**Background**

Builders of small robots in labs and machine shops buy joint gears from a catalogue and add their own servo and arm links. They need a sealed strain wave gear unit, size 17, with a solid input shaft. Its output flange must carry the next link without a further bearing. This is a premium product: accuracy comes before price.

We are a precision turning, grinding and gear-cutting shop.

**Goals**

- Nominal ratio 50. The exact ratio may be 48 to 52 if it is stated.
- Output torque: 16 N m rated, 34 N m at starts and stops, 70 N m momentary.
- Tilting moment on the output: 62 N m.
- Input from a 200 W servo of 0.64 N m, at 7,300 rpm at most and 3,500 rpm on average.
- Backlash below 30 arcsec.
- Life of 8,000 h at rated torque and average speed.
- Protection to IP54.

**Constraints**

- 1,500 units a year.
- At most 95 mm in diameter, 65 mm long with the shaft, and 1.1 kg.
- Fixed link: 80 mm bore for an h5 pilot, and twelve M3 bolts on a 74 mm circle that pass through the unit.
- Moving link: 47 mm bore for an h7 pilot 3 mm high, and sixteen M3 bolts on a 56 mm circle that screw into the unit.
- Motor coupling: 8 mm h6 shaft, 16 mm long, with a 3 x 3 x 10 mm key.
- Motor bracket: 50 mm bore for an h7 pilot 3 mm high, and six M3 screws on a 42 mm circle. It must come off without loosening the fixed link.
- We can pay for one special gear-cutting tool; other cutters must be stock items. Moulds pay only for small pieces.
- Measuring and sorting parts into sets by hand is acceptable.

# The design

**What the joint asks**

The host's flanges fix the outline. Three loads then decide the inside:

- Torque: 70 N m on a tooth circle of about 43.5 mm is 70 / 0.02175 = 3.2 kN around the teeth.
- Tilt: 62 N m, all of it on the output bearing.
- Repetition: 3,500 rpm x 60 x 8,000 h x 2 = 3.4 billion bends of the flexible gear. Its stress must stay below the fatigue limit.

**Design decisions**

1. **The flexible gear is a hat, held by its brim.** A cup would be bolted through its floor. With the same knee and the same 8.7 mm of thin diaphragm, a 42 mm cup keeps a boss of about 22 mm, with bolts on 16 mm. Holding 70 N m there by friction at 0.12 takes 70 / 0.008 / 0.12 = 73 kN of clamping force. On the host's 74 mm circle it takes 16 kN, and the twelve M3 bolts already give 24 at 2 kN each. So the flexspline's rim is clamped in the housing and the circular spline turns with the output.

2. **100 teeth work in 102.** With the flexspline held, the output moves two teeth per input turn, in the same direction: 102 / 2 = 51. With the output flange held, the housing turns backward at 50. Top output speed is 7,300 / 51 = 143 rpm.

3. **The special tool is spent on the ring.** S-shaped flanks would need a special hob as well as a special broach. A 43 mm tooth circle with 100 teeth asks for module 0.43, so a stock 0.4 hob cuts the flexspline with a large profile shift, and the broach follows the path of those teeth. The cam lifts the sleeve by 0.28 mm. On the short axis the tips pass with 43.5 / 2 - (43.85 / 2 - 0.28) = 0.1 mm to spare. About a quarter of the teeth should share the rated load: 16 / 0.02175 / 25 = 29 N each.

4. **The sleeve is thin because it is bent, not because the torque is small.** It is 0.25 mm thick, 0.34 mm under the teeth, with a 0.25 mm diaphragm.
   - Plain bending under the teeth, over the bearing's balls, is 206,000 x 0.17 x 3 x 0.28 / 21.2² = 65 MPa. Estimates with the notch effect are 190 MPa at the tooth roots and 275 MPa at the knee.
   - Peak torque adds shear where the diaphragm begins, at 44.9 mm: 2 x 34,000 / (π x 44.9² x 0.25) = 43 MPa.
   - The material is remelted 40CrNiMoA, listed as the similar 42CrMo4, at 38 to 42 HRC, peened and polished, with an expected fatigue limit of about 450 MPa.
   - The cam's thrust also bends the knee. With a 0.2 mm diaphragm, endless full reversals of 34 N m may add 240 MPa to the wave's 220, and 460 is just above the limit. The wave's share grows with the thickness and the thrust's falls with its square, so 0.25 mm gives 220 x 1.25 + 240 / 1.25² = 429 MPa.

5. **One row of crossed rollers carries the link.** A stock thin ball bearing, 60 x 78 x 10 mm, would already cover the 74 mm bolt circle, and tilt would need two. Instead, 36 rollers of 4 mm, crossed in turn on a 62.5 mm circle, run directly in the housing and output rings. Half of them resist each tilt direction, so the worst one carries 62 / (0.03125 x 9) x √2 = 312 N. On 2.9 mm of flank that is 0.418 x √(312 x 206,000 / (2.9 x 2)) = about 1,390 MPa, against some 4,000 MPa allowed for hardened bearing steel at rest.

6. **The rollers enter through the inner ring.** A split ring would put a joint across the raceway, and a hole in the outer ring would cut the host's pilot. A 6 mm radial hole in the inner ring is closed by a pinned plug, which is ground together with the raceway.

7. **The cam is solid with the shaft.** A floating coupling would centre itself but add play and length. The price is accuracy: the pilots of the input cover, circular spline and output cover are paired to a light press of 0.005 to 0.015 mm. A 6900 bearing in the input cover and a 606 in the output cover stand 23.5 mm apart, centre to centre, with the cam between them.

8. **The motor has to cover the losses.** Rated output needs 16 / 51 = 0.31 N m without losses, so 0.64 N m suffices above 49 % efficiency. At 34 N m the figure is 0.67 N m, so the servo must use its short-time overload. Power asks for more than torque does: at 3,500 rpm the rated output takes 16 x 366.5 / 51 = 115 W, so 200 W suffice only above 57.5 % efficiency.

9. **Grease stays in two rooms.** An inner lip seal keeps gear grease out of the roller bearing. A 62 x 68.5 x 4 mm seal, made to order, closes the output, and a 9 x 18 x 4 mm seal closes the shaft. O-rings close the faces of the circular spline and the joint behind the flexspline.

10. **Host bolts carry the torque.** At 2 kN each and friction of 0.12, the output's sixteen hold 16 x 2,000 x 0.12 x 0.028 = 108 N m and the housing's twelve hold 107 N m. The small M2 and M2.5 screws only keep the stacks together. The motor bracket has its own blind threads.

11. **No cables run through the unit.** Its centre is closed, so the host's cables pass outside in a loop.

**How 1,500 a year are made**

- Bearing rings, 100Cr6: turned from tube, raceways hardened and ground. Each groove has a root relief for the wheel. The loading plug is of the same steel.
- Circular spline, ductile iron: turned from cast tube. The teeth run through from face to face for the broach.
- Flexspline: turned round from hardened and tempered stock, then hobbed. The teeth run out on a cone at each end.
- Input shaft, 42CrMo4: turned; journals, seal track and cam are ground between the same centres.
- Covers, C45: turned from bar and blackened.
- Spacers and inner seal: moulded, in acetal and NBR.
- Bought: rollers, flexible bearing 30 x 42 x 6 mm, ball bearings, shaft seals, O-rings, retaining ring, shim, key, pins and screws.

**Assembly and service**

1. Nest the two bearing rings. Feed in rollers and spacers, then press in the plug, its pin and the main seal.
2. Stand the inner ring on an anvil and fit the output dowel. Press on the circular spline and then the output cover, each with its O-ring and four screws, so that no press force crosses the rollers.
3. Turn the unit over. Add the chosen shim, the inner seal and the housing dowel.
4. Aside, fit the shaft with its bearings and ease the flexspline over the flexible bearing. Its mouth wedges the round sleeve oval.
5. Slide this group into mesh, turning the output until the teeth find their gaps.
6. Press on the input cover, then fit its screws, the shaft seal and the key. Run in and test.

The shaft seal can be changed from outside once the motor, its bracket and the key are off.

**Check against the brief**

- Ratio: met, 51 from the fixed housing, within 48 to 52.
- Torque of 16, 34 and 70 N m: host bolts met; knee not shown at 34 or 70 N m; teeth and the rest of the sleeve to be tested. At endless full reversals of 34 N m the knee sees about 429 MPa, and √(429² + 3 x 43²) = 435 with the shear, only 3 % below the expected fatigue limit of 450. Before release, the knee's stress must be worked out in full at both torques, and sample flexsplines must outlast reversals of 34 N m.
- Tilting moment of 62 N m: met for static roller pressure under a pure moment; bearing life to be tested.
- Servo and speed: to be tested, for more than 57.5 % efficiency at rated torque and 3,500 rpm; 34 N m needs the servo's short-time overload. The gear can be driven backward, so a joint under gravity needs a motor brake.
- Backlash below 30 arcsec: matched sets should stay under 20; to be tested on each unit.
- Life of 8,000 h: to be tested. Tooth tips may bed in by about 0.01 mm during running-in.
- IP54: to be tested.
- Size: met, 82 mm in diameter of 95 allowed and 59 mm long of 65.
- Mass: estimated at 0.94 kg from similar units, within 1.1; to be weighed.
- Interfaces and separate motor removal: met as drawn. Housing: 80 mm h5, twelve through holes for M3 on 74 mm. Output: 47 mm h7, 3 mm high, sixteen M3 on 56 mm. Shaft: 8 mm h6, 16 mm long, key 3 x 3 x 10 mm. Bracket: 50 mm h7, 3 mm high, six blind M3 on 42 mm.
- Tooling: met, with one special broach, a stock hob, two small moulded parts and one seal bought to order.
- Volume of 1,500 a year: suited to these processes; not costed.

design.py (build123d, millimetres) builds the pieces and their assembly, and ends with product, the parts list, where each made piece names the folder of its shop programs. Its other words: bodies: what moves as one, the first standing still; joins: how the copies of a body hold; joints: a tree, each at 0 in the pose drawn; flexible: thin and springy; couples: gears, screws, belts and cables; order: each copy with the way it comes from, and how far; show: about six seconds of the product at work; stands: false if it is held, hung or bolted down; mounted: what a wall, door or bench holds; bends: pressed aside as the other moves; part_of: the larger machine; yearly: how many are made in a year; spec: the ratings, loads, sizes and flows of such a product.

FILE: design.py
"""Sealed strain wave gear unit, size 17, hat form, solid input shaft, ratio 50.

Every ring is built about z, with +z toward the output face and z = 0 on the face that it seats with.
Stations (names that end in _Z) are measured along the axis from the back face of the outer ring.

The outer ring, the flexspline's rim and the input cover stand still. The cam springs the flexspline's teeth into the
circular spline at two opposite places, and each turn of it moves the circular spline, the inner ring and the output
cover on by two teeth. The small screws keep the stacks together and are set with thread locker; in service the host's
bolts carry the torque. Gears, cams, pilots, rollers and spacers are measured and sorted into matched sets, which gives
the backlash, the pilots' fit and the bearing's preload. The unit is filled with grade 0 grease.
"""
import math

from build123d import *


EDGE = 0.2  # broken edge
LEAD = 0.3  # lead-in of seats and spigots
# The three pilots between the shaft's bearings and the circular spline have no play: each is paired to a light press of 0.005 to 0.015,
# and is finished in one holding with the seat, raceway or teeth that it centres. That keeps the cam within 0.005 of the teeth's axis.
PILOT_TIGHT = 0.01
DRILL_POINT = 140
RUN_OUT = 3  # pitches of drilled hole under a blind thread

# Screws to ISO 4762, class 12.9: pitch, clearance hole, counterbore, its depth, head, socket
SCREWS = {
    2: dict(pitch=0.4, hole=2.4, bore=4.4, sink=2.4, head=3.8, socket=1.5),
    2.5: dict(pitch=0.45, hole=2.9, bore=5.0, sink=2.7, head=4.5, socket=2.0),
    3: dict(pitch=0.5, hole=3.4),
}
HOST_M = 3  # both flanges take M3 bolts, clearance to ISO 273 medium
HOST_HOLE = SCREWS[HOST_M]["hole"]
HOLE_EDGE = 0.1
HOUSING_PCD, HOUSING_HOLES = 74, 12
OUTPUT_PCD, OUTPUT_HOLES = 56, 16
OUTPUT_FIRST = 180 / OUTPUT_HOLES
STACK_SCREWS = 4  # in each cover and in the circular spline
COVER_M = 2
COVER_SCREW_L = 8
SPLINE_M, SPLINE_SCREW_L, SPLINE_SCREW_FIRST = 2, 8, 45
INPUT_M, INPUT_SCREW_L, INPUT_SCREW_FIRST = 2.5, 8, 15
STACK_THREAD = 5.2
HOST_THREAD = 6
DOWEL_D, DOWEL_HOLE, DOWEL_DRILL, DOWEL_RUN_OUT = 2, 2.05, 1.9, 0.6  # ISO 2338, a slip fit between two blind holes; it only clocks
OUTPUT_DOWEL_L, OUTPUT_DOWEL_DEPTH, OUTPUT_DOWEL_AT = 12, 3.5, 22.5
HOUSING_DOWEL_L, HOUSING_DOWEL_DEPTH, HOUSING_DOWEL_AT = 6, 2.5, 75

# The wave is less than the module, so that a tooth leaves its gap along its own flank. From 10 to 45 degrees off the long axis the flanks come
# within 0.005 of each other over the balls, so a quarter of all teeth share the torque. A matched set has under 20 arcsec of backlash.
MODULE = 0.4  # the stock hob nearest to 0.43
FLEX_TEETH = 100
SPLINE_TEETH = FLEX_TEETH + 2
RATIO = SPLINE_TEETH / (SPLINE_TEETH - FLEX_TEETH)  # 51 with the flexspline held, 50 with the circular spline held
PRESSURE_ANGLE, SHIFT = 20, 4.6  # the large shift brings the teeth out to a circle of about 43; their round roots bend with about 190 MPa
WAVE = 0.28  # the cam's lift on its long axis
FLEX_TIP_D, FLEX_FOOT_D, TIP_R = 43.85, 43.1, 0.1  # stub teeth, so that the tips pass on the short axis; the root's arc begins at the foot
TIP_CROWN = 1 / 40  # the flanks are straight; the tips fall both ways from the balls, which makes up for the sleeve's flare
FLEX_BLANK_D, FLEX_ROOT_D = (MODULE * (FLEX_TEETH + modules + 2 * SHIFT) for modules in (2, -2.5))
SPLINE_TIP_D, SPLINE_WAIST_D, SPLINE_ROOT_D = 43.5, 44, 44.55
GAP_AT_TIP, GAP_AT_WAIST, GAP_AT_ROOT = 0.96, 0.5, 0.195  # widths of the ring's tooth gap; its tips are relieved, so that a loaded tooth enters clear of their corners

# Ratings in N m; starts and stops may reach 34. The buyer's 200 W servo turns the input, at 7,300 rpm at most; the unit has no motor, brake, encoder or cable.
RATED_TORQUE, MOMENTARY_TORQUE, TILTING_MOMENT, SERVO_TORQUE = 16, 70, 62, 0.64

# Cross roller bearing
OUTER_D, OUTER_W, OUTER_EDGE = 80, 16, 0.4  # ground to h5, the pilot of the host and of the input cover
OUTER_BORE = 63
RACE_D, RACE_Z = 62.5, 6.5
ROLLER_D, ROLLER_L, ROLLERS = 4, 3.9, 36
RACE_HALF = ROLLER_D / math.sqrt(2)  # from the roller's centre to the root of each groove
RELIEF_W, RELIEF_OUT_D, RELIEF_IN_D = 1, 68.4, 56.6  # grinding reliefs
SPACER_W, SPACER_L, SPACER_CUP, SPACER_HOLE = 3.8, 2, 4.1, 1  # shallow cups, so that the last roller goes in between two spacers
SPACER_WEB, SPACER_CROWN, RACE_PLAY = 1.42, 3.5, 1  # webs are mixed by size to leave this play round the circle
GATE_FLAT = 1.7  # from the spacer's middle to its gated corner, which is cut back so that a vestige of 0.5 stays off the raceways
INNER_D, INNER_BORE, INNER_W, INNER_Z = 62, 46, 15.3, 1.7
SPIGOT_D, SPIGOT_SEAT = 48, 4.5
INNER_RACE_AT = RACE_Z - INNER_Z
# The rollers go in through a radial hole. Its plug is pinned, and ground flush with the raceway in its own ring; the two stay a pair.
PLUG_D, PLUG_FROM, PLUG_TO, PLUG_TIGHT = 6, 23.3, 30.8, 0.01
PIN_D, PIN_L, PIN_R, PIN_SUNK = 2.5, 10, 26.3, 0.3  # ISO 2338 m6, pressed into the ring and H7 in the plug
PIN_HOLE, PIN_DRILL, KNOCK_OUT_D = PIN_D - PLUG_TIGHT, 2.3, 1.5

# Seals
SEAL_D, SEAL_W, SEAL_DEPTH = 68.5, 4, 4.3  # no stock size: a seal maker supplies it to order
SEAL_STEP_D, SEAL_STEP = 66, 0.7
SEAL_BEAD_D, SEAL_BEAD = 66.6, 0.2
SEAL_NOTCHES, SEAL_NOTCH_FIRST, SEAL_NOTCH = 18, 16.3, (1, 2.4, 0.4)
SEAL_PRESS, LIP_GRIP = 0.25, 0.3  # of a rubber jacket on its diameter, as in DIN 3760, and of a lip on its track
INNER_SEAL_D, INNER_SEAL_DEPTH, INNER_SEAL_T = 68.5, 1.4, 1.75
INNER_SEAL_LAND_D, INNER_LIP_D, INNER_LIP_T = 64.5, 60.2, 0.85
SHAFT_SEAL_D, SHAFT_SEAL_W, SHAFT_SEAL_DEPTH = 18, 4, 4.7  # fitted and changed from outside
TRACK_D = 9  # smaller than the bearing's seat, so that the bearing passes it untouched
SPLINE_ORING = (48.5, 1)  # bore and cord
SPLINE_GROOVE, SPIGOT_GROOVE = (47.5, 50.5, 0.8), (48.5, 51.5, 0.8)  # inside, outside and depth
COVER_ORING, COVER_GROOVE = (65, 1.5), (64.1, 68.1, 1.1)

# Circular spline: pearlitic ductile iron EN-GJS-700-2
SPLINE_D, SPLINE_W, SPIGOT_L = 62, 6.5, 2.5
SPLINE_Z = INNER_Z + INNER_W

RIM_T, RIM_BORE, RIM_BLEND = 2.2, 64, 0.8
RIM_D = OUTER_D - 2 * PILOT_TIGHT  # slides into the input cover's skirt
DIAPHRAGM_T, KNEE_R = 0.25, 1.2  # the wave bends the knee with about 275 MPa; a thinner diaphragm would bend more under the cam's thrust
FLEX_BORE, FLEX_WALL, FLEX_L = 42, 0.25, 23.3
MOUTH_D, MOUTH_L = 42.2, 0.6  # the lead-in by which the wave generator wedges the sleeve oval
BAND_D, BAND_FROM, TEETH_FROM, TOOTH_SLOPE = 42.6, 12.5, 14.3, 1.6  # the teeth run out on a cone at each end
TEETH_TO = FLEX_L - EDGE
WALL_MIDDLE_D = (FLEX_BORE + FLEX_ROOT_D) / 2

# Wave generator and shaft
CAM_D, CAM_W, CAM_Z = 30, 6, 16.2
WAVE_Z = CAM_Z + CAM_W / 2
CAM_TIGHT, JOURNAL_TIGHT, KEY_TIGHT = 0.02, 0.005, 0.02  # journals k5, keyway P9
BALL_D, BALLS, BALL_GROOVE = 4, 23, 0.3
BALL_PCD = (CAM_D + FLEX_BORE) / 2
CAGE_T, CAGE_FROM, CAGE_TO = 1.8, -0.8, 2.8
CAM_FLANGE_D, CAM_FLANGE_T = 32.5, 0.8
CAM_BLANK_D, CAM_LEAD_D, CAM_LEAD = 31.2, 28.8, 0.7
CAM_HOLES, CAM_HOLE_D, CAM_HOLE_PCD = 6, 4, 20  # pass the grease and cut the inertia
NECK_D, NECK_L, CLIP_GROOVE_D, CLIP_GROOVE_W = 28, 2.1, 26.6, 1.6  # DIN 471
CLIP_T, CLIP_B, CLIP_LUG, CLIP_EYE, CLIP_GAP = 1.5, 3.2, 4.7, 2, 1.5
BACK_BEARING = (10, 22, 6)  # 6900
FRONT_BEARING = (6, 17, 6)  # 606
BACK_BEARING_Z = 0
WAIST_D, WAIST_BLEND, COLLAR_D, JOURNAL_RELIEF = 12.5, 1.2, 8, (1, 0.2)
STUB_D, STUB_L, SHAFT_END_Z = 8, 16, -26.5  # h6 input end
TRACK_LEAD_D, TRACK_LEAD = 8, 1.2  # the cones that open the seal's lip and lead the bearing on
KEY_W, KEY_L, KEY_DEPTH, KEY_FROM = 3, 10, 1.8, 3  # DIN 6885 form A
CENTRE_D, SHAFT_EDGE = 2, 0.5  # 60 degree centre holes
SHIM_BORE, SHIM_D, SHIM_T = 11, 16.9, 0.5  # DIN 988 11 x 17; it takes the wave generator's forward thrust
END_PLAY = 0.03  # the shim's thickness is chosen to leave 0.02 to 0.12

# Output cover
COVER_D, COVER_T, COVER_EDGE = 64.5, 6, 0.4
PILOT_D, PILOT_H, DISC_D, DISC_DEPTH = 47, 3, 42, 1  # h7 output pilot
COVER_SKIRT, COVER_RELIEF_D, COVER_RELIEF = 4, 46, 0.8
COVER_Z = SPLINE_Z + SPLINE_W
POCKET_DEPTH = FRONT_BEARING[2] + END_PLAY + SHIM_T

# Input cover
INPUT_D = 82
INPUT_T, INPUT_SKIRT = 4.5, 4.5
MOUNT_D, MOUNT_H = 50, 3  # h7 pilot of the motor bell or belt bracket, true to the bearing seat within 0.02
MOUNT_PCD, MOUNT_HOLES, MOUNT_THREAD = 42, 6, 4.5  # blind M3 threads: the drive comes off without the host's bolts
HUB_D, HUB_L, HUB_BLEND = 28, 8.5, 1
SHOULDER_D, SHOULDER_L, WEB_BORE = 19.5, 0.8, 15
INPUT_Z = -RIM_T
BEARING_SEAT = BACK_BEARING_Z - INPUT_Z
MOUNT_FACE = -INPUT_T - MOUNT_H
SEAL_SEAT = MOUNT_FACE + SHAFT_SEAL_DEPTH

# The cam's long axis lies along the housing's x, where a tooth stands in a gap
HOUSING_TURN = 93.2
OUTPUT_TURN = HOUSING_TURN + 20 * 360 / SPLINE_TEETH
AXIS_HEIGHT = INPUT_D / 2


def turned(*corners):
    """Half the section of a turned piece. A corner is (diameter, z) or (diameter, z, chamfer); a negative chamfer is a radius."""
    with BuildSketch(Plane.XZ) as section:
        Polygon(*[(d / 2, z) for d, z, *_ in corners], align=None)
        for d, z, size in [c for c in corners if len(c) == 3]:
            corner = section.vertices().sort_by_distance((d / 2, z, 0))[0]
            chamfer(corner, size) if size > 0 else fillet(corner, -size)
    return section.sketch


def edge_at(piece, d, z):
    return min(piece.edges().filter_by(GeomType.CIRCLE), key=lambda e: abs(e.radius - d / 2) + abs(e.arc_center.Z - z))


def oval(d, z=0, wave=WAVE, bore=None):
    """The section that a circle or ring takes on the cam."""
    with BuildSketch(Plane.XY.offset(z)) as section:
        Ellipse(d / 2 + wave, d / 2 - wave)
        if bore:
            Ellipse(bore / 2 + wave, bore / 2 - wave, mode=Mode.SUBTRACT)
    return section.sketch


def circle_of(pcd, count, first=0):
    """The (x, y) of evenly spaced holes."""
    turns = [math.radians(first + 360 * k / count) for k in range(count)]
    return [(pcd / 2 * math.cos(t), pcd / 2 * math.sin(t)) for t in turns]


def on_face(z, places, outward=1):
    """Places on the face at z, for holes that go in against its outward direction."""
    return Locations(*[Location((x, y, z), (0 if outward > 0 else 180, 0, 0)) for x, y in places])


def point_length(d):
    return d / 2 / math.tan(math.radians(DRILL_POINT / 2))


def tap_drill(m):
    return round(m - SCREWS[m]["pitch"], 2)


def drilled_depth(m, thread):
    return thread + RUN_OUT * SCREWS[m]["pitch"]


def blind_hole(d, depth, drill, drilled):
    """A chamfered hole of d over the run-out and point of its drill."""
    with BuildPart() as hole:
        revolve(turned((0, 0), (d + 2 * LEAD, 0), (d, -LEAD), (d, -depth), (drill, -depth), (drill, -drilled), (0, -drilled - point_length(drill))), Axis.Z)
    return hole.part


def blind_thread(m, depth):
    return blind_hole(m, depth, tap_drill(m), drilled_depth(m, depth))


def dowel_hole(depth):
    """Reamed for a slip fit."""
    return blind_hole(DOWEL_HOLE, depth, DOWEL_DRILL, depth + DOWEL_RUN_OUT)


def counterbores(m, through):
    CounterBoreHole(SCREWS[m]["hole"] / 2, SCREWS[m]["bore"] / 2, SCREWS[m]["sink"], through)


def face_groove(groove, z, outward):
    inside, outside, depth = groove
    return turned((inside, z), (outside, z), (outside, z - outward * depth), (inside, z - outward * depth))


def raceway(land_d, relief_d, z):
    """The corners of a V-groove with its relief, from the back to the front."""
    side = 1 if land_d > RACE_D else -1
    mouth = RACE_HALF - abs(land_d - RACE_D) / 2
    root_d = RACE_D + side * (2 * RACE_HALF - RELIEF_W)
    back = [(land_d, -mouth), (root_d, -RELIEF_W / 2), (relief_d, -RELIEF_W / 2)]
    return [(d, z + dz) for d, dz in back] + [(d, z - dz) for d, dz in reversed(back)]


HOUSING_BOLTS = circle_of(HOUSING_PCD, HOUSING_HOLES)
INPUT_SCREWS = circle_of(HOUSING_PCD, STACK_SCREWS, INPUT_SCREW_FIRST)
HOUSING_DOWEL = circle_of(HOUSING_PCD, 1, HOUSING_DOWEL_AT)
OUTPUT_BOLTS = circle_of(OUTPUT_PCD, OUTPUT_HOLES, OUTPUT_FIRST)
COVER_SCREWS = circle_of(OUTPUT_PCD, STACK_SCREWS)
SPLINE_SCREWS = circle_of(OUTPUT_PCD, STACK_SCREWS, SPLINE_SCREW_FIRST)
OUTPUT_DOWEL = circle_of(OUTPUT_PCD, 1, OUTPUT_DOWEL_AT)
MOUNT_BOLTS = circle_of(MOUNT_PCD, MOUNT_HOLES)
PLUG_PIN = [(PIN_R, 0)]
OUTER_RACE = raceway(OUTER_BORE, RELIEF_OUT_D, RACE_Z)
INNER_RACE = raceway(INNER_D, RELIEF_IN_D, INNER_RACE_AT)
PLUG_RACE = [(z - INNER_RACE_AT, d / 2) for d, z in INNER_RACE]


def make_outer_ring():
    seat = OUTER_W - SEAL_DEPTH
    with BuildPart() as ring:
        revolve(turned(
            (INNER_SEAL_D, 0, EDGE), (OUTER_D, 0, LEAD), (OUTER_D, OUTER_W, OUTER_EDGE), (SEAL_D, OUTER_W, OUTER_EDGE),
            (SEAL_D, seat), (SEAL_STEP_D, seat), (SEAL_STEP_D, seat - SEAL_STEP), (OUTER_BORE, seat - SEAL_STEP, LEAD),
            *reversed(OUTER_RACE), (OUTER_BORE, INNER_SEAL_DEPTH, EDGE), (INNER_SEAL_D, INNER_SEAL_DEPTH)), Axis.Z)
        with on_face(0, HOUSING_BOLTS, -1):
            Hole(HOST_HOLE / 2)
        with on_face(0, INPUT_SCREWS, -1):
            add(blind_thread(INPUT_M, STACK_THREAD), mode=Mode.SUBTRACT)
        with on_face(0, HOUSING_DOWEL, -1):
            add(dowel_hole(HOUSING_DOWEL_DEPTH), mode=Mode.SUBTRACT)
    return ring.part


def make_inner_ring():
    seat, pinned = INNER_W - SPIGOT_SEAT, PIN_SUNK + PIN_L
    with BuildPart() as ring:
        revolve(turned(
            (INNER_BORE, 0, LEAD), (INNER_D, 0, EDGE), *INNER_RACE, (INNER_D, INNER_W, 2 * LEAD), (SPIGOT_D, INNER_W, LEAD),
            (SPIGOT_D, seat), (INNER_BORE, seat, LEAD)), Axis.Z)
        with BuildSketch(Plane.YZ):  # the hole that the rollers go in through
            with Locations((0, INNER_RACE_AT)):
                Circle(PLUG_D / 2)
        extrude(amount=INNER_D, mode=Mode.SUBTRACT)
        with on_face(0, PLUG_PIN, -1):
            add(blind_hole(PIN_HOLE, pinned, PIN_DRILL, pinned + DOWEL_RUN_OUT), mode=Mode.SUBTRACT)
            Hole(KNOCK_OUT_D / 2)
        with on_face(INNER_W, OUTPUT_BOLTS):
            add(blind_thread(HOST_M, HOST_THREAD), mode=Mode.SUBTRACT)
        with on_face(INNER_W, SPLINE_SCREWS):
            add(blind_thread(SPLINE_M, STACK_THREAD), mode=Mode.SUBTRACT)
        with on_face(INNER_W, OUTPUT_DOWEL):
            add(dowel_hole(OUTPUT_DOWEL_DEPTH), mode=Mode.SUBTRACT)
    return ring.part


def make_loading_plug():
    """Carries both flanks of the raceway across the loading hole. Its z points away from the bearing's axis, which is its x."""
    d = PLUG_D + PLUG_TIGHT
    with BuildPart() as plug:
        revolve(turned((0, PLUG_FROM), (d, PLUG_FROM, LEAD), (d, PLUG_TO, EDGE), (0, PLUG_TO)), Axis.Z)
        with BuildSketch(Plane.XZ):
            Polygon(*PLUG_RACE[:2], *PLUG_RACE[-2:], align=None)
        revolve(axis=Axis.X, mode=Mode.SUBTRACT)
        with Locations((0, 0, RELIEF_IN_D / 2)):
            Box(RELIEF_W, 2 * PLUG_D, RACE_HALF, align=(Align.CENTER, Align.CENTER, Align.MIN), mode=Mode.SUBTRACT)
        with Locations(Location((0, 0, PIN_R), (0, 90, 0))):
            Hole(PIN_D / 2)
    return plug.part


def make_roller():
    with BuildPart() as roller:
        Cylinder(ROLLER_D / 2, ROLLER_L)
        chamfer(roller.edges().filter_by(GeomType.CIRCLE), EDGE)
    return roller.part


def make_spacer():
    """A cup for a roller on each side, at right angles, crowned to the rollers' lean, and a grease hole between them. The gated corner lies on +x."""
    with BuildPart() as spacer:
        with BuildSketch():
            RectangleRounded(SPACER_W, SPACER_W, SPACER_W / 5, rotation=45)
            split(bisect_by=Plane.YZ.offset(GATE_FLAT), keep=Keep.BOTTOM)
        extrude(amount=SPACER_L / 2, both=True)
        for side, turn in ((1, -45), (-1, 45)):
            for lean in (SPACER_CROWN, -SPACER_CROWN):
                with Locations(Rot(0, 0, turn) * Pos(0, 0, side * (SPACER_WEB + SPACER_CUP) / 2)):
                    Cylinder(SPACER_CUP / 2, 2 * SPACER_W, rotation=(90 + lean, 0, 0), mode=Mode.SUBTRACT)
        Hole(SPACER_HOLE / 2)
    return spacer.part


def make_inner_seal():
    """The flexspline's rim squeezes its land into the outer ring's recess; its lip runs on the ground back of the inner ring."""
    back = INNER_SEAL_T - INNER_LIP_T
    tip = INNER_SEAL_T - INNER_SEAL_DEPTH + INNER_Z + LIP_GRIP
    with BuildPart() as seal:
        revolve(turned(
            (INNER_SEAL_LAND_D, 0), (INNER_SEAL_D - 2 * EDGE, 0), (INNER_SEAL_D - 2 * EDGE, INNER_SEAL_T), (INNER_D, INNER_SEAL_T),
            (INNER_LIP_D + 2 * LEAD, tip), (INNER_LIP_D, tip), (INNER_LIP_D, back), (INNER_SEAL_LAND_D - EDGE, back)), Axis.Z)
    return seal.part


def lip_seal(shaft_d, bore_d, width):
    """Section of a rubber-cased shaft seal with a dust lip: open toward z = 0, its back at z = width."""
    jacket, lip, span = bore_d + SEAL_PRESS, shaft_d - 2 * LIP_GRIP, bore_d - shaft_d
    return turned(
        (jacket - span / 4, 0), (jacket, 0, LEAD), (jacket, width, -LEAD), (shaft_d + span / 5, width), (shaft_d, width - EDGE),
        (shaft_d + span / 6, width * 0.7), (lip, width * 0.3), (shaft_d + span / 8, width * 0.1), (shaft_d + span / 4, width * 0.1),
        (shaft_d + span / 4, width * 0.5), (shaft_d + span / 2.5, width * 0.75), (jacket - span / 4, width * 0.75))


def garter_spring(shaft_d, bore_d, width):
    span = bore_d - shaft_d
    with BuildPart() as spring:
        with Locations((0, 0, width * 0.3)):
            Torus(shaft_d / 2 + span / 8 + span / 14, span / 14)
    return spring.part


def make_main_seal():
    with BuildPart() as seal:
        revolve(lip_seal(INNER_D, SEAL_D, SEAL_W), Axis.Z)
        with on_face(SEAL_W, [(0, 0)]):
            Hole(SEAL_BEAD_D / 2, SEAL_BEAD)
        deep, wide, sunk = SEAL_NOTCH
        with BuildSketch(Plane.XY.offset(SEAL_W)):
            with PolarLocations((SEAL_BEAD_D - deep - EDGE) / 2, SEAL_NOTCHES, SEAL_NOTCH_FIRST):
                Rectangle(deep, wide)
        extrude(amount=-SEAL_BEAD - sunk, mode=Mode.SUBTRACT)
    return seal.part


def make_main_seal_spring():
    return garter_spring(INNER_D, SEAL_D, SEAL_W)


def make_shaft_seal():
    with BuildPart() as seal:
        revolve(lip_seal(TRACK_D, SHAFT_SEAL_D, SHAFT_SEAL_W), Axis.Z)
    return seal.part


def make_shaft_seal_spring():
    return garter_spring(TRACK_D, SHAFT_SEAL_D, SHAFT_SEAL_W)


def tooth_gap():
    """One gap of the circular spline, on +x: straight flanks at the root, then convex arcs that follow a flexspline tooth on its way out and fall back from it toward the tip."""
    root, waist = Vector(SPLINE_ROOT_D, GAP_AT_ROOT) / 2, Vector(SPLINE_WAIST_D, GAP_AT_WAIST) / 2
    tip = Vector(math.sqrt(SPLINE_TIP_D ** 2 - GAP_AT_TIP ** 2), GAP_AT_TIP) / 2
    inside = tip + Vector(-EDGE, EDGE / 2)
    with BuildSketch() as gap:
        with BuildLine():
            Polyline((root.X, 0), root, waist)
            TangentArc(waist, tip, tangent=waist - root)
            Polyline(tip, inside, (inside.X, 0))
            mirror(about=Plane.XZ)
        make_face()
    return gap.sketch


def make_circular_spline():
    spigot, outside = SPIGOT_D + PILOT_TIGHT, SPLINE_D + PILOT_TIGHT
    with BuildPart() as spline:
        revolve(turned(
            (SPLINE_TIP_D, -SPIGOT_L, LEAD), (spigot, -SPIGOT_L, LEAD), (spigot, 0), (outside, 0, LEAD),
            (outside, SPLINE_W, LEAD), (SPLINE_TIP_D, SPLINE_W, LEAD)), Axis.Z)
        revolve(face_groove(SPIGOT_GROOVE, 0, -1), Axis.Z, mode=Mode.SUBTRACT)
        revolve(face_groove(SPLINE_GROOVE, SPLINE_W, 1), Axis.Z, mode=Mode.SUBTRACT)
        for places, d in ((OUTPUT_BOLTS, HOST_HOLE), (COVER_SCREWS, COVER_M), (OUTPUT_DOWEL, DOWEL_HOLE)):
            with on_face(SPLINE_W, places):
                CounterSinkHole(d / 2, d / 2 + LEAD, SPLINE_W, 90)
        with on_face(SPLINE_W, SPLINE_SCREWS):
            counterbores(SPLINE_M, SPLINE_W)
        with BuildSketch(Plane.XY.offset(-SPIGOT_L)):
            with PolarLocations(0, SPLINE_TEETH):
                add(tooth_gap())
        extrude(amount=SPIGOT_L + SPLINE_W, mode=Mode.SUBTRACT)
    return spline.part


def crowned(z):
    """The diameter of the flexspline's tips at z."""
    return FLEX_TIP_D - 2 * TIP_CROWN * abs(z - WAVE_Z)


def flex_tooth(tip_d):
    """Points of one tooth on +x, from the middle of the wall: up an involute flank, round both corners of the tip, down, and the bottom of the next root."""
    angle = math.radians(PRESSURE_ANGLE)
    base_r, foot_r = MODULE * FLEX_TEETH / 2 * math.cos(angle), FLEX_FOOT_D / 2
    involute = lambda a: math.tan(a) - a
    half_turn = (math.pi / 2 + 2 * SHIFT * math.tan(angle)) / FLEX_TEETH + involute(angle)
    polar = lambda r, turn: Vector(r * math.cos(turn) - WALL_MIDDLE_D / 2, r * math.sin(turn))
    on_flank = lambda r: polar(r, half_turn - involute(math.acos(base_r / r)))
    slope = math.acos(2 * base_r / tip_d)
    end_r = tip_d / 2 - TIP_R * (1 - math.sin(slope))
    on_corner = lambda a: on_flank(end_r) + Vector(math.sin(a) - math.sin(slope), math.cos(a) - math.cos(slope)) * TIP_R
    side = [*map(on_flank, (foot_r, (foot_r + end_r) / 2, end_r)), on_corner(slope / 2 + math.pi / 4), on_corner(math.pi / 2)]
    return [*(Vector(p.X, -p.Y) for p in side), *reversed(side), polar(FLEX_ROOT_D / 2, math.pi / FLEX_TEETH)]


def on_wave(d, count, wave=WAVE):
    """Places evenly spaced along a thin ring that is sprung oval without stretching, each square to it."""
    long, short, places = d / 2 + wave, d / 2 - wave, []
    for k in range(count):
        turn = even = 2 * math.pi * k / count
        for _ in range(3):
            turn = even + wave / d * math.sin(2 * turn)
        normal = math.atan2(long * math.sin(turn), short * math.cos(turn))
        places.append(Location((long * math.cos(turn), short * math.sin(turn), 0), (0, 0, math.degrees(normal))))
    return places


def toothed(z, wave):
    """The section through the flexspline's teeth at z, where its wave has that lift."""
    tooth = flex_tooth(crowned(z))
    teeth = [[(Pos(0, 0, z) * place * Pos(p)).position for p in tooth] for place in on_wave(WALL_MIDDLE_D, FLEX_TEETH, wave)]
    arc, edges = Edge.make_three_point_arc, []
    for p, following in zip(teeth, teeth[1:] + teeth[:1]):
        edges += [arc(*p[0:3]), arc(*p[2:5]), Edge.make_line(*p[4:6]), arc(*p[5:8]), arc(*p[7:10]), arc(*p[9:11], following[0])]
    return Face(Wire(edges))


def make_flexspline(wave=0):
    """Drawn free and round, as it is made, so like a spring it stands a few tenths into the flexible bearing and the ring's tips, simplified
    With wave = WAVE it has the shape that the wave generator springs it to, elastically, in which its teeth mesh."""
    sleeve_d, knee = FLEX_BORE + 2 * FLEX_WALL, KNEE_R + FLEX_WALL + EDGE
    sprung = lambda d, z: oval(d, z, wave * z / WAVE_Z)
    with BuildPart() as band:
        loft([toothed(z, wave * z / WAVE_Z) for z in (TEETH_FROM, WAVE_Z, FLEX_L)], ruled=True)
        loft([sprung(BAND_D, TEETH_FROM), sprung(FLEX_BLANK_D, TEETH_FROM + TOOTH_SLOPE), sprung(FLEX_BLANK_D, TEETH_TO - TOOTH_SLOPE),
              sprung(BAND_D, TEETH_TO), sprung(BAND_D, FLEX_L)], ruled=True, mode=Mode.INTERSECT)
    with BuildPart() as flexspline:
        revolve(turned(
            (FLEX_BORE, knee), (FLEX_BORE, -DIAPHRAGM_T), (RIM_BORE, -DIAPHRAGM_T), (RIM_BORE, -RIM_T, EDGE),
            (RIM_D, -RIM_T, LEAD), (RIM_D, 0, EDGE), (sleeve_d, 0), (sleeve_d, knee)), Axis.Z)
        fillet(edge_at(flexspline, sleeve_d, 0), KNEE_R)
        fillet(edge_at(flexspline, FLEX_BORE, -DIAPHRAGM_T), KNEE_R + FLEX_WALL)
        fillet(edge_at(flexspline, RIM_BORE, -DIAPHRAGM_T), RIM_BLEND)
        for places, d in ((HOUSING_BOLTS, HOST_HOLE), (INPUT_SCREWS, SCREWS[INPUT_M]["hole"]), (HOUSING_DOWEL, DOWEL_HOLE)):
            with on_face(0, places):
                Hole(d / 2)
        loft([oval(sleeve_d, knee, 0), sprung(sleeve_d, BAND_FROM), sprung(BAND_D, TEETH_FROM)], ruled=True)
        add(band.part)
        loft([oval(FLEX_BORE, knee, 0), sprung(FLEX_BORE, BAND_FROM), sprung(FLEX_BORE, FLEX_L - MOUTH_L), sprung(MOUTH_D, FLEX_L)],
             ruled=True, mode=Mode.SUBTRACT)
    return flexspline.part


def ball_track():
    with BuildPart() as track:
        with BuildLine() as path:
            EllipticalCenterArc((0, 0), BALL_PCD / 2 + WAVE, BALL_PCD / 2 - WAVE, start_angle=0, arc_size=360)
        with BuildSketch(Plane.XZ):
            with Locations((BALL_PCD / 2 + WAVE, 0)):
                Circle(BALL_D / 2 + 0.01)
        sweep(path=path.line)
    return track.part


def flexible_ring(outside, bore):
    with BuildPart() as ring:
        extrude(oval(outside, -CAM_W / 2, bore=bore), CAM_W)
        rims = ring.edges().filter_by(GeomType.ELLIPSE).sort_by(SortBy.LENGTH)
        chamfer(rims[:2] if bore == CAM_D else rims[2:], LEAD)
        add(ball_track(), mode=Mode.SUBTRACT)
    return ring.part


def make_flex_bearing_inner_ring():
    return flexible_ring(BALL_PCD - BALL_D + 2 * BALL_GROOVE, CAM_D)


def make_flex_bearing_outer_ring():
    return flexible_ring(FLEX_BORE, BALL_PCD + BALL_D - 2 * BALL_GROOVE)


def make_flex_bearing_ball():
    with BuildPart() as ball:
        Sphere(BALL_D / 2)
    return ball.part


def make_flex_bearing_cage():
    with BuildPart() as cage:
        extrude(oval(BALL_PCD + CAGE_T, CAGE_FROM, bore=BALL_PCD - CAGE_T), CAGE_TO - CAGE_FROM)
        with Locations(*on_wave(BALL_PCD, BALLS)):
            Cylinder(BALL_D / 2 + 0.03, 2 * CAGE_T, rotation=(0, 90, 0), mode=Mode.SUBTRACT)
    return cage.part


# Stations on the shaft, from its input end
JOURNAL_AT = BACK_BEARING_Z - SHAFT_END_Z
SHOULDER_AT = JOURNAL_AT + BACK_BEARING[2]
CAM_AT = CAM_Z - SHAFT_END_Z
GROOVE_AT = CAM_AT - CLIP_GROOVE_W
NECK_AT = GROOVE_AT - NECK_L
FLANGE_AT = CAM_AT + CAM_W
COLLAR_AT = COVER_Z - SHAFT_END_Z
SHAFT_L = COLLAR_AT + FRONT_BEARING[2]
CENTRE_DEPTH = CENTRE_D / 2 / math.tan(math.radians(30))
KEY_AT = KEY_FROM + KEY_L / 2
TRACK = [(TRACK_LEAD_D, STUB_L), (TRACK_D, STUB_L + TRACK_LEAD), (TRACK_D, JOURNAL_AT - TRACK_LEAD), (BACK_BEARING[0] + JOURNAL_TIGHT, JOURNAL_AT)]


def make_input_shaft():
    back_d, front_d, cam_r = BACK_BEARING[0] + JOURNAL_TIGHT, FRONT_BEARING[0] + JOURNAL_TIGHT, (CAM_D + CAM_TIGHT) / 2
    wide, deep = JOURNAL_RELIEF
    face = FLANGE_AT + CAM_FLANGE_T
    with BuildPart() as shaft:
        revolve(turned(
            (0, CENTRE_DEPTH), (CENTRE_D, 0), (STUB_D, 0, SHAFT_EDGE), *TRACK,
            (back_d, SHOULDER_AT - wide), (back_d - 2 * deep, SHOULDER_AT - wide), (back_d - 2 * deep, SHOULDER_AT),
            (WAIST_D, SHOULDER_AT, EDGE), (WAIST_D, NECK_AT, -WAIST_BLEND), (NECK_D, NECK_AT, SHAFT_EDGE), (NECK_D, GROOVE_AT),
            (CLIP_GROOVE_D, GROOVE_AT), (CLIP_GROOVE_D, CAM_AT), (CAM_LEAD_D, CAM_AT), (CAM_BLANK_D, CAM_AT + CAM_LEAD),
            (CAM_BLANK_D, FLANGE_AT), (CAM_FLANGE_D, FLANGE_AT), (CAM_FLANGE_D, face, EDGE),
            (COLLAR_D, face), (COLLAR_D, COLLAR_AT), (front_d - 2 * deep, COLLAR_AT), (front_d - 2 * deep, COLLAR_AT + wide),
            (front_d, COLLAR_AT + wide), (front_d, SHAFT_L, LEAD), (CENTRE_D, SHAFT_L), (0, SHAFT_L - CENTRE_DEPTH)), Axis.Z)
        with BuildSketch(Plane.XY.offset(CAM_AT)):  # the cam, ground last between the same centres as the journals
            Circle(CAM_FLANGE_D / 2)
            Ellipse(cam_r + WAVE, cam_r - WAVE, mode=Mode.SUBTRACT)
        extrude(amount=CAM_W, mode=Mode.SUBTRACT)
        with on_face(face, circle_of(CAM_HOLE_PCD, CAM_HOLES)):
            Hole(CAM_HOLE_D / 2, face - NECK_AT)
        with BuildSketch(Plane.YZ.offset(STUB_D / 2)):
            with Locations((0, KEY_AT)):
                SlotOverall(KEY_L, KEY_W - KEY_TIGHT, rotation=90)
        extrude(amount=-KEY_DEPTH, mode=Mode.SUBTRACT)
    return shaft.part


def make_key():
    with BuildPart() as key:
        with BuildSketch(Plane.YZ):
            SlotOverall(KEY_L, KEY_W, rotation=90)
        extrude(amount=KEY_W)
    return key.part


def make_retaining_ring():
    """DIN 471: widest opposite its gap, with two lugs for the pliers."""
    lug_r = CLIP_GROOVE_D / 2 + CLIP_LUG / 2
    with BuildPart() as clip:
        with BuildSketch():
            with Locations((0, CLIP_B / 4)):
                Circle(CLIP_GROOVE_D / 2 + CLIP_B * 3 / 4)
            with PolarLocations(lug_r - 0.5, 2, 260, 40):
                Circle(CLIP_LUG / 2)
                Circle(CLIP_EYE / 2, mode=Mode.SUBTRACT)
            Circle(CLIP_GROOVE_D / 2, mode=Mode.SUBTRACT)
            Rectangle(CLIP_GAP, NECK_D, align=(Align.CENTER, Align.MAX), mode=Mode.SUBTRACT)
        extrude(amount=CLIP_T)
    return clip.part


def bearing_ring(size, outer):
    bore, outside, width = size
    split = bore + 0.32 * (outside - bore)
    low, high = (split + 0.1, outside) if outer else (bore, split)
    with BuildPart() as ring:
        revolve(turned((low, 0), (high, 0, LEAD), (high, width, LEAD), (low, width)) if outer else
                turned((low, 0, LEAD), (high, 0), (high, width), (low, width, LEAD)), Axis.Z)
    return ring.part


def make_back_bearing_inner_ring():
    return bearing_ring(BACK_BEARING, False)


def make_back_bearing_outer_ring():
    return bearing_ring(BACK_BEARING, True)


def make_front_bearing_inner_ring():
    return bearing_ring(FRONT_BEARING, False)


def make_front_bearing_outer_ring():
    return bearing_ring(FRONT_BEARING, True)


def make_shim():
    with BuildPart() as shim:
        with BuildSketch():
            Circle(SHIM_D / 2)
            Circle(SHIM_BORE / 2, mode=Mode.SUBTRACT)
        extrude(amount=SHIM_T)
    return shim.part


def make_output_cover():
    top = COVER_T + PILOT_H
    with BuildPart() as cover:
        revolve(turned(
            (0, POCKET_DEPTH), (FRONT_BEARING[1], POCKET_DEPTH), (FRONT_BEARING[1], COVER_RELIEF, LEAD), (COVER_RELIEF_D, COVER_RELIEF),
            (COVER_RELIEF_D, 0), (SPLINE_D, 0), (SPLINE_D, -COVER_SKIRT, LEAD), (COVER_D, -COVER_SKIRT, EDGE), (COVER_D, COVER_T, COVER_EDGE),
            (PILOT_D, COVER_T), (PILOT_D, top, LEAD), (DISC_D, top, EDGE), (DISC_D, top - DISC_DEPTH), (0, top - DISC_DEPTH)), Axis.Z)
        with on_face(COVER_T, OUTPUT_BOLTS):
            CounterSinkHole(HOST_HOLE / 2, HOST_HOLE / 2 + HOLE_EDGE, COVER_T, 90)
        with on_face(COVER_T, COVER_SCREWS):
            counterbores(COVER_M, COVER_T)
            CounterSinkHole(SCREWS[COVER_M]["hole"] / 2, SCREWS[COVER_M]["bore"] / 2 + EDGE, COVER_T, 90)
        with on_face(0, OUTPUT_DOWEL, -1):
            add(dowel_hole(OUTPUT_DOWEL_DEPTH), mode=Mode.SUBTRACT)
    return cover.part


def make_input_cover():
    skirt_bore, web = OUTER_D - PILOT_TIGHT, BEARING_SEAT - SHOULDER_L
    with BuildPart() as cover:
        revolve(turned(
            (SHAFT_SEAL_D, MOUNT_FACE, OUTER_EDGE), (MOUNT_D, MOUNT_FACE, LEAD), (MOUNT_D, -INPUT_T),
            (INPUT_D, -INPUT_T, OUTER_EDGE), (INPUT_D, INPUT_SKIRT, EDGE), (skirt_bore, INPUT_SKIRT, LEAD), (skirt_bore, 0),
            (HUB_D, 0, -HUB_BLEND), (HUB_D, HUB_L, LEAD), (BACK_BEARING[1], HUB_L, LEAD), (BACK_BEARING[1], BEARING_SEAT), (SHOULDER_D, BEARING_SEAT),
            (SHOULDER_D, web), (WEB_BORE, web), (WEB_BORE, SEAL_SEAT), (SHAFT_SEAL_D, SEAL_SEAT)), Axis.Z)
        revolve(face_groove(COVER_GROOVE, 0, 1), Axis.Z, mode=Mode.SUBTRACT)
        with on_face(-INPUT_T, HOUSING_BOLTS, -1):
            CounterSinkHole(HOST_HOLE / 2, HOST_HOLE / 2 + HOLE_EDGE, INPUT_T, 90)
        with on_face(-INPUT_T, INPUT_SCREWS, -1):
            counterbores(INPUT_M, INPUT_T)
        with on_face(MOUNT_FACE, MOUNT_BOLTS, -1):
            add(blind_thread(HOST_M, MOUNT_THREAD), mode=Mode.SUBTRACT)
        with on_face(0, HOUSING_DOWEL):
            add(dowel_hole(HOUSING_DOWEL_DEPTH), mode=Mode.SUBTRACT)
    return cover.part


def o_ring(bore, cord):
    with BuildPart() as ring:
        Torus((bore + cord) / 2, cord / 2)
    return ring.part


def make_spline_o_ring():
    return o_ring(*SPLINE_ORING)


def make_cover_o_ring():
    return o_ring(*COVER_ORING)


def cap_screw(m, length):
    head, socket = SCREWS[m]["head"], SCREWS[m]["socket"]
    with BuildPart() as screw:
        revolve(turned((0, -length), (m, -length, m / 8), (m, 0), (head, 0), (head, m, -m / 8), (0, m)), Axis.Z)
        with BuildSketch(Plane.XY.offset(m)):
            RegularPolygon(socket / 2, 6, major_radius=False)
        extrude(amount=-0.55 * m, mode=Mode.SUBTRACT)
        with on_face(m, [(0, 0)]):
            CounterSinkHole(socket / 2.2, socket * 0.65, 0.55 * m, 120)
    return screw.part


def make_cover_screw():
    return cap_screw(COVER_M, COVER_SCREW_L)


def make_spline_screw():
    return cap_screw(SPLINE_M, SPLINE_SCREW_L)


def make_input_screw():
    return cap_screw(INPUT_M, INPUT_SCREW_L)


def dowel(length, d=DOWEL_D):
    with BuildPart() as pin:
        revolve(turned((0, 0), (d, 0, d / 10), (d, length, d / 10), (0, length)), Axis.Z)
    return pin.part


def make_plug_pin():
    return dowel(PIN_L, PIN_D)


def make_output_dowel():
    return dowel(OUTPUT_DOWEL_L)


def make_housing_dowel():
    return dowel(HOUSING_DOWEL_L)


AXIS = Location((0, 0, AXIS_HEIGHT), (90, 0, 0))
FLIP = Rot(180, 0, 0)
ROLLER_PITCH = 360 / ROLLERS
SPACER_PCD = RACE_D * math.cos(math.radians(ROLLER_PITCH / 2))


def housing(z, x=0, y=0):
    return AXIS * Rot(0, 0, HOUSING_TURN) * Pos(x, y, z)


def output(z, x=0, y=0):
    return AXIS * Rot(0, 0, OUTPUT_TURN) * Pos(x, y, z)


def in_race(turn, d=RACE_D):
    return output(RACE_Z) * Rot(0, 0, turn) * Pos(d / 2, 0, 0)

if __name__ == "__main__":
    roller, spacer, ball = make_roller(), make_spacer(), make_flex_bearing_ball()
    cover_screw, spline_screw, input_screw = make_cover_screw(), make_spline_screw(), make_input_screw()
    spline_o_ring = make_spline_o_ring()
    wave_plane = housing(WAVE_Z)
    main_seal_place = housing(OUTER_W - SEAL_DEPTH)
    shaft_seal_place = housing(INPUT_Z + SEAL_SEAT) * FLIP
    assembly = Compound(children=[
        housing(0) * make_outer_ring(),  # Outer ring-1
        output(INNER_Z) * make_inner_ring(),  # Inner ring-1
        *[in_race(k * ROLLER_PITCH) * Rot(0, 45 + 90 * k, 0) * roller for k in range(ROLLERS)],  # Roller
        *[in_race((k + 0.5) * ROLLER_PITCH, SPACER_PCD) * Rot(0, 90 * k, 0) * Rot(90, 0, 0) * spacer for k in range(ROLLERS)],  # Spacer
        output(RACE_Z) * Rot(0, 90, 0) * make_loading_plug(),  # Loading plug-1
        output(INNER_Z + PIN_SUNK, PIN_R) * make_plug_pin(),  # Plug pin-1
        main_seal_place * make_main_seal(),  # Main seal-1
        main_seal_place * make_main_seal_spring(),  # Main seal spring-1
        output(SPLINE_Z) * make_circular_spline(),  # Circular spline-1
        output(SPLINE_Z + SPIGOT_GROOVE[2] / 2) * spline_o_ring,  # Spline O-ring-1
        output(COVER_Z - SPLINE_GROOVE[2] / 2) * spline_o_ring,  # Spline O-ring-2
        output(SPLINE_Z + (SPLINE_W - OUTPUT_DOWEL_L) / 2, *OUTPUT_DOWEL[0]) * make_output_dowel(),  # Output dowel-1
        *[output(COVER_Z - SCREWS[SPLINE_M]["sink"], x, y) * spline_screw for x, y in SPLINE_SCREWS],  # Spline screw
        housing(INNER_SEAL_DEPTH - INNER_SEAL_T) * make_inner_seal(),  # Inner seal-1
        housing(0) * make_flexspline(),  # Flexspline-1
        housing(INPUT_Z) * make_input_cover(),  # Input cover-1
        housing(INPUT_Z - COVER_GROOVE[2] / 2) * make_cover_o_ring(),  # Cover O-ring-1
        housing((INPUT_Z - HOUSING_DOWEL_L) / 2, *HOUSING_DOWEL[0]) * make_housing_dowel(),  # Housing dowel-1
        *[housing(INPUT_Z - INPUT_T + SCREWS[INPUT_M]["sink"], x, y) * FLIP * input_screw for x, y in INPUT_SCREWS],  # Input screw
        shaft_seal_place * make_shaft_seal(),  # Shaft seal-1
        shaft_seal_place * make_shaft_seal_spring(),  # Shaft seal spring-1
        housing(SHAFT_END_Z) * make_input_shaft(),  # Input shaft-1
        housing(SHAFT_END_Z + KEY_AT, STUB_D / 2 - KEY_DEPTH) * make_key(),  # Key-1
        wave_plane * make_flex_bearing_inner_ring(),  # Flex bearing inner ring-1
        wave_plane * make_flex_bearing_outer_ring(),  # Flex bearing outer ring-1
        wave_plane * make_flex_bearing_cage(),  # Flex bearing cage-1
        *[wave_plane * place * ball for place in on_wave(BALL_PCD, BALLS)],  # Flex bearing ball
        housing(CAM_Z - CLIP_T) * make_retaining_ring(),  # Retaining ring-1
        housing(BACK_BEARING_Z) * make_back_bearing_inner_ring(),  # Back bearing inner ring-1
        housing(BACK_BEARING_Z) * make_back_bearing_outer_ring(),  # Back bearing outer ring-1
        housing(COVER_Z) * make_front_bearing_inner_ring(),  # Front bearing inner ring-1
        housing(COVER_Z) * make_front_bearing_outer_ring(),  # Front bearing outer ring-1
        output(COVER_Z + POCKET_DEPTH - SHIM_T) * make_shim(),  # Shim-1
        output(COVER_Z) * make_output_cover(),  # Output cover-1
        *[output(COVER_Z + COVER_T - SCREWS[COVER_M]["sink"], x, y) * cover_screw for x, y in COVER_SCREWS],  # Cover screw
    ])


def copies(name, count):
    return [f"{name}-{k + 1}" for k in range(count)]


FRONT, BACK, CENTRE = [0, -1, 0], [0, 1, 0], [0, 0, AXIS_HEIGHT]
PLUG_WAY = Vector(math.cos(math.radians(OUTPUT_TURN)), 0, math.sin(math.radians(OUTPUT_TURN)))
LOADING_PATH = [list(PLUG_WAY * -14), list(Vector(BACK) * 15)]
RACE_TURNS = {f"{name}-{k + 1}": ((k + ahead) * ROLLER_PITCH + 180) % 360 - 180 for name, ahead in (("Roller", 0), ("Spacer", 0.5)) for k in range(ROLLERS)}
LOADING = [{"put": [copy], "path": LOADING_PATH, **({"turn": {"at": CENTRE, "axis": FRONT, "angle": -turn}} if turn else {})}
           for copy, turn in sorted(RACE_TURNS.items(), key=lambda item: -abs(item[1]))]
PARTING = PLUG_WAY.cross(Vector(BACK)) * RACE_PLAY / 2  # the play is gathered at the loading hole for the last roller
LOADING[-1]["aside"] = {"Spacer-1": list(PARTING), f"Spacer-{ROLLERS}": list(-PARTING)}
FLEX_BEARING = ["Flex bearing inner ring-1", "Flex bearing outer ring-1", "Flex bearing cage-1", *copies("Flex bearing ball", BALLS)]
FLEX_NAME = "flexible ball bearing 30 x 42 x 6, 23 balls"
MAIN_SEAL_NAME, SHAFT_SEAL_NAME = "radial shaft seal 62 x 68.5 x 4 FKM", "radial shaft seal 9 x 18 x 4 FKM"

product = {
    "name": "Strain wave gear unit, size 17, ratio 50, solid input shaft",
    "yearly": 1500,
    "part_of": "robot joint",
    "stands": False,
    "mounted": ["Outer ring-1"],
    "pieces": {
        "Outer ring": {"folder": "outer_ring", "material": "bearing steel 100Cr6", "finish": "bright steel"},
        "Inner ring": {"folder": "inner_ring", "material": "bearing steel 100Cr6", "finish": "blackened steel"},
        "Loading plug": {"folder": "loading_plug", "material": "bearing steel 100Cr6", "finish": "bright steel"},
        "Spacer": {"folder": "spacer", "material": "acetal (POM)", "finish": "white plastic"},
        "Inner seal": {"folder": "inner_seal", "material": "rubber NBR", "finish": "black rubber"},
        "Circular spline": {"folder": "circular_spline", "material": "ductile iron", "finish": "blackened steel"},
        "Flexspline": {"folder": "flexspline", "material": "alloy steel 42CrMo4", "finish": "steel", "flexible": True},
        "Input shaft": {"folder": "input_shaft", "material": "alloy steel 42CrMo4", "finish": "bright steel"},
        "Input cover": {"folder": "input_cover", "material": "steel C45", "finish": "blackened steel"},
        "Output cover": {"folder": "output_cover", "material": "steel C45", "finish": "blackened steel"},
        "Roller": {"bought": "cylindrical roller 4 x 3.9 for crossed roller bearings, grade G2, hardened and ground", "material": "bearing steel 100Cr6", "finish": "bright steel"},
        "Main seal": {"bought": MAIN_SEAL_NAME, "material": "rubber FKM", "finish": "#9a3412 rubber", "grams": 5},
        "Main seal spring": {"bought": MAIN_SEAL_NAME, "material": "spring steel", "finish": "steel", "grams": 0.5},
        "Shaft seal": {"bought": SHAFT_SEAL_NAME, "material": "rubber FKM", "finish": "black rubber", "grams": 1.5},
        "Shaft seal spring": {"bought": SHAFT_SEAL_NAME, "material": "spring steel", "finish": "steel", "grams": 0.1},
        "Spline O-ring": {"bought": "ORING 48.5x1"},
        "Cover O-ring": {"bought": "ORING 65x1.5"},
        "Flex bearing inner ring": {"bought": FLEX_NAME, "material": "bearing steel 100Cr6", "finish": "bright steel"},
        "Flex bearing outer ring": {"bought": FLEX_NAME, "material": "bearing steel 100Cr6", "finish": "bright steel"},
        "Flex bearing ball": {"bought": FLEX_NAME, "material": "bearing steel 100Cr6", "finish": "bright steel"},
        "Flex bearing cage": {"bought": FLEX_NAME, "material": "PA6-GF30", "finish": "#c9b27c plastic"},
        "Back bearing inner ring": {"bought": "BEARING 6900"},
        "Back bearing outer ring": {"bought": "BEARING 6900"},
        "Front bearing inner ring": {"bought": "ball bearing 606, 6 x 17 x 6", "material": "bearing steel 100Cr6", "finish": "steel", "grams": 1.5},
        "Front bearing outer ring": {"bought": "ball bearing 606, 6 x 17 x 6", "material": "bearing steel 100Cr6", "finish": "steel", "grams": 4.5},
        "Shim": {"bought": "shim ring DIN 988 11 x 17 x 0.5", "material": "steel DC01", "finish": "steel"},
        "Retaining ring": {"bought": "circlip DIN 471 28 x 1.5", "material": "spring steel", "finish": "blackened steel", "flexible": True},
        "Key": {"bought": "parallel key DIN 6885 A 3 x 3 x 10", "material": "steel C45", "finish": "steel"},
        "Output dowel": {"bought": "ISO2338 2x12"},
        "Housing dowel": {"bought": "ISO2338 2x6"},
        "Plug pin": {"bought": "ISO2338 2.5x10"},
        "Spline screw": {"bought": "ISO4762 M2x8", "finish": "blackened steel"},
        "Cover screw": {"bought": "ISO4762 M2x8", "finish": "blackened steel"},
        "Input screw": {"bought": "ISO4762 M2.5x8", "finish": "blackened steel"},
    },
    "bodies": {
        "housing": ["Outer ring-1"],
        "output flange": ["Inner ring-1", *RACE_TURNS, "Loading plug-1", "Plug pin-1", "Circular spline-1",
                          *copies("Spline O-ring", 2), "Output dowel-1", *copies("Spline screw", STACK_SCREWS), "Output cover-1",
                          *copies("Cover screw", STACK_SCREWS), "Shim-1", "Front bearing outer ring-1"],
        "wave generator": ["Input shaft-1", "Key-1", *FLEX_BEARING, "Retaining ring-1", "Back bearing inner ring-1", "Front bearing inner ring-1"],
    },
    "joins": [
        ["Main seal-1", "Outer ring-1", "press"],
        ["Shaft seal-1", "Input cover-1", "press"],
        ["Loading plug-1", "Inner ring-1", "press"],
        ["Plug pin-1", "Inner ring-1", "press"],
        ["Circular spline-1", "Inner ring-1", "press"],
        ["Output cover-1", "Circular spline-1", "press"],
        ["Input cover-1", "Outer ring-1", "press"],
        ["Flex bearing inner ring-1", "Input shaft-1", "press"],
        ["Back bearing inner ring-1", "Input shaft-1", "press"],
        ["Front bearing inner ring-1", "Input shaft-1", "press"],
        ["Key-1", "Input shaft-1", "press"],
    ],
    "joints": [
        {"name": "input", "type": "hinge", "on": "housing", "moves": "wave generator", "at": CENTRE, "axis": FRONT},
        {"name": "output", "type": "hinge", "on": "housing", "moves": "output flange", "at": CENTRE, "axis": FRONT},
    ],
    # The circular spline's 102 teeth mesh with the 100 of the standing flexspline, where the wave generator bends it into them
    "couples": [{"follows": "output", "drive": "input", "ratio": 1 / RATIO, "between": ["Circular spline-1", "Flexspline-1"]}],
    "bends": [["Flexspline-1", "Flex bearing outer ring-1"]],
    "order": [
        {"put": ["Outer ring-1"]},
        # A stepped nest holds both rings level and concentric while the rollers drop in from a feed tube
        {"put": ["Inner ring-1"], "from": FRONT, "travel": 20},
        *LOADING,
        {"put": ["Loading plug-1"], "path": LOADING_PATH},
        {"put": ["Plug pin-1"], "from": BACK, "travel": 15},
        {"put": ["Main seal-1", "Main seal spring-1"], "from": FRONT, "travel": 10},
        {"put": ["Output dowel-1"], "from": FRONT, "travel": 15},
        {"group": "rigid gear", "steps": [
            {"put": ["Circular spline-1"]},
            {"put": ["Spline O-ring-1"], "from": BACK, "travel": 8}]},
        # The spline and the output cover are pressed while the inner ring's bare back stands on a ring anvil, so the rollers carry none of the force
        {"put": ["@rigid gear"], "from": FRONT, "travel": 18},
        {"put": copies("Spline screw", STACK_SCREWS), "from": FRONT, "travel": 15},
        {"put": ["Spline O-ring-2"], "from": FRONT, "travel": 10},
        {"put": ["Output cover-1"], "from": FRONT, "travel": 15},
        {"put": copies("Cover screw", STACK_SCREWS), "from": FRONT, "travel": 15},
        # Turned over, the unit stands on the outer ring's face, and the output is free to turn
        {"put": ["Shim-1"], "from": BACK, "travel": 35},
        {"put": ["Inner seal-1"], "from": BACK, "travel": 5},
        {"put": ["Housing dowel-1"], "from": BACK, "travel": 10},
        {"group": "wave generator", "steps": [
            {"put": ["Input shaft-1"]},
            {"put": FLEX_BEARING, "from": BACK, "travel": 53},
            {"put": ["Retaining ring-1"], "from": BACK, "travel": 48},
            {"put": ["Back bearing inner ring-1", "Back bearing outer ring-1"], "from": BACK, "travel": 35},
            {"put": ["Front bearing inner ring-1", "Front bearing outer ring-1"], "from": FRONT, "travel": 10},
            # The lead-in of its mouth wedges the free, round sleeve oval, and it stays on the flexible bearing by its own spring
            {"put": ["Flexspline-1"], "from": BACK, "travel": 55}]},
        # Only the oval sleeve fits the circular spline, and slides into it in mesh; the output is turned until the teeth find their gaps
        {"put": ["@wave generator"], "from": BACK, "travel": 35},
        {"group": "input side", "steps": [
            {"put": ["Input cover-1"]},
            {"put": ["Cover O-ring-1"], "from": FRONT, "travel": 12}]},
        {"put": ["@input side"], "from": BACK, "travel": 35},
        {"put": copies("Input screw", STACK_SCREWS), "from": BACK, "travel": 15},
        {"put": ["Shaft seal-1", "Shaft seal spring-1"], "from": BACK, "travel": 25},
        {"put": ["Key-1"], "from": list(Vector(1, 0, 0).rotate(Axis.Y, -HOUSING_TURN)), "travel": 8},
    ],
    "show": [{"move": {"input": 180 * RATIO}, "seconds": 3}, {"move": {"input": 90 * RATIO}, "seconds": 1.5}, {"move": {"input": 0}, "seconds": 1.5}],
    "spec": {
        "grams": 940,
        "size": [INPUT_D, COVER_Z + COVER_T + PILOT_H - SHAFT_END_Z, INPUT_D],
        "ip": 54,
        "mates": [["Outer ring-1", f"PCD {HOUSING_PCD}"], ["Output cover-1", f"PCD {OUTPUT_PCD}"], ["Input cover-1", f"PCD {MOUNT_PCD}"]],
        "work": [{"drive": "input", "by": "motor", "out": "output", "travel": 360 / RATIO, "newtons": 1000 * RATED_TORQUE, "rated": 1000 * SERVO_TORQUE}],
        "loads": [{"joint": "output", "newton_metres": MOMENTARY_TORQUE},
                  {"on": "Output cover-1", "newtons": round(1000 * TILTING_MOMENT / (COVER_Z + COVER_T - RACE_Z)), "way": [0, 0, -1],
                   "at": [0, -COVER_Z - COVER_T, AXIS_HEIGHT]}],
    },
}
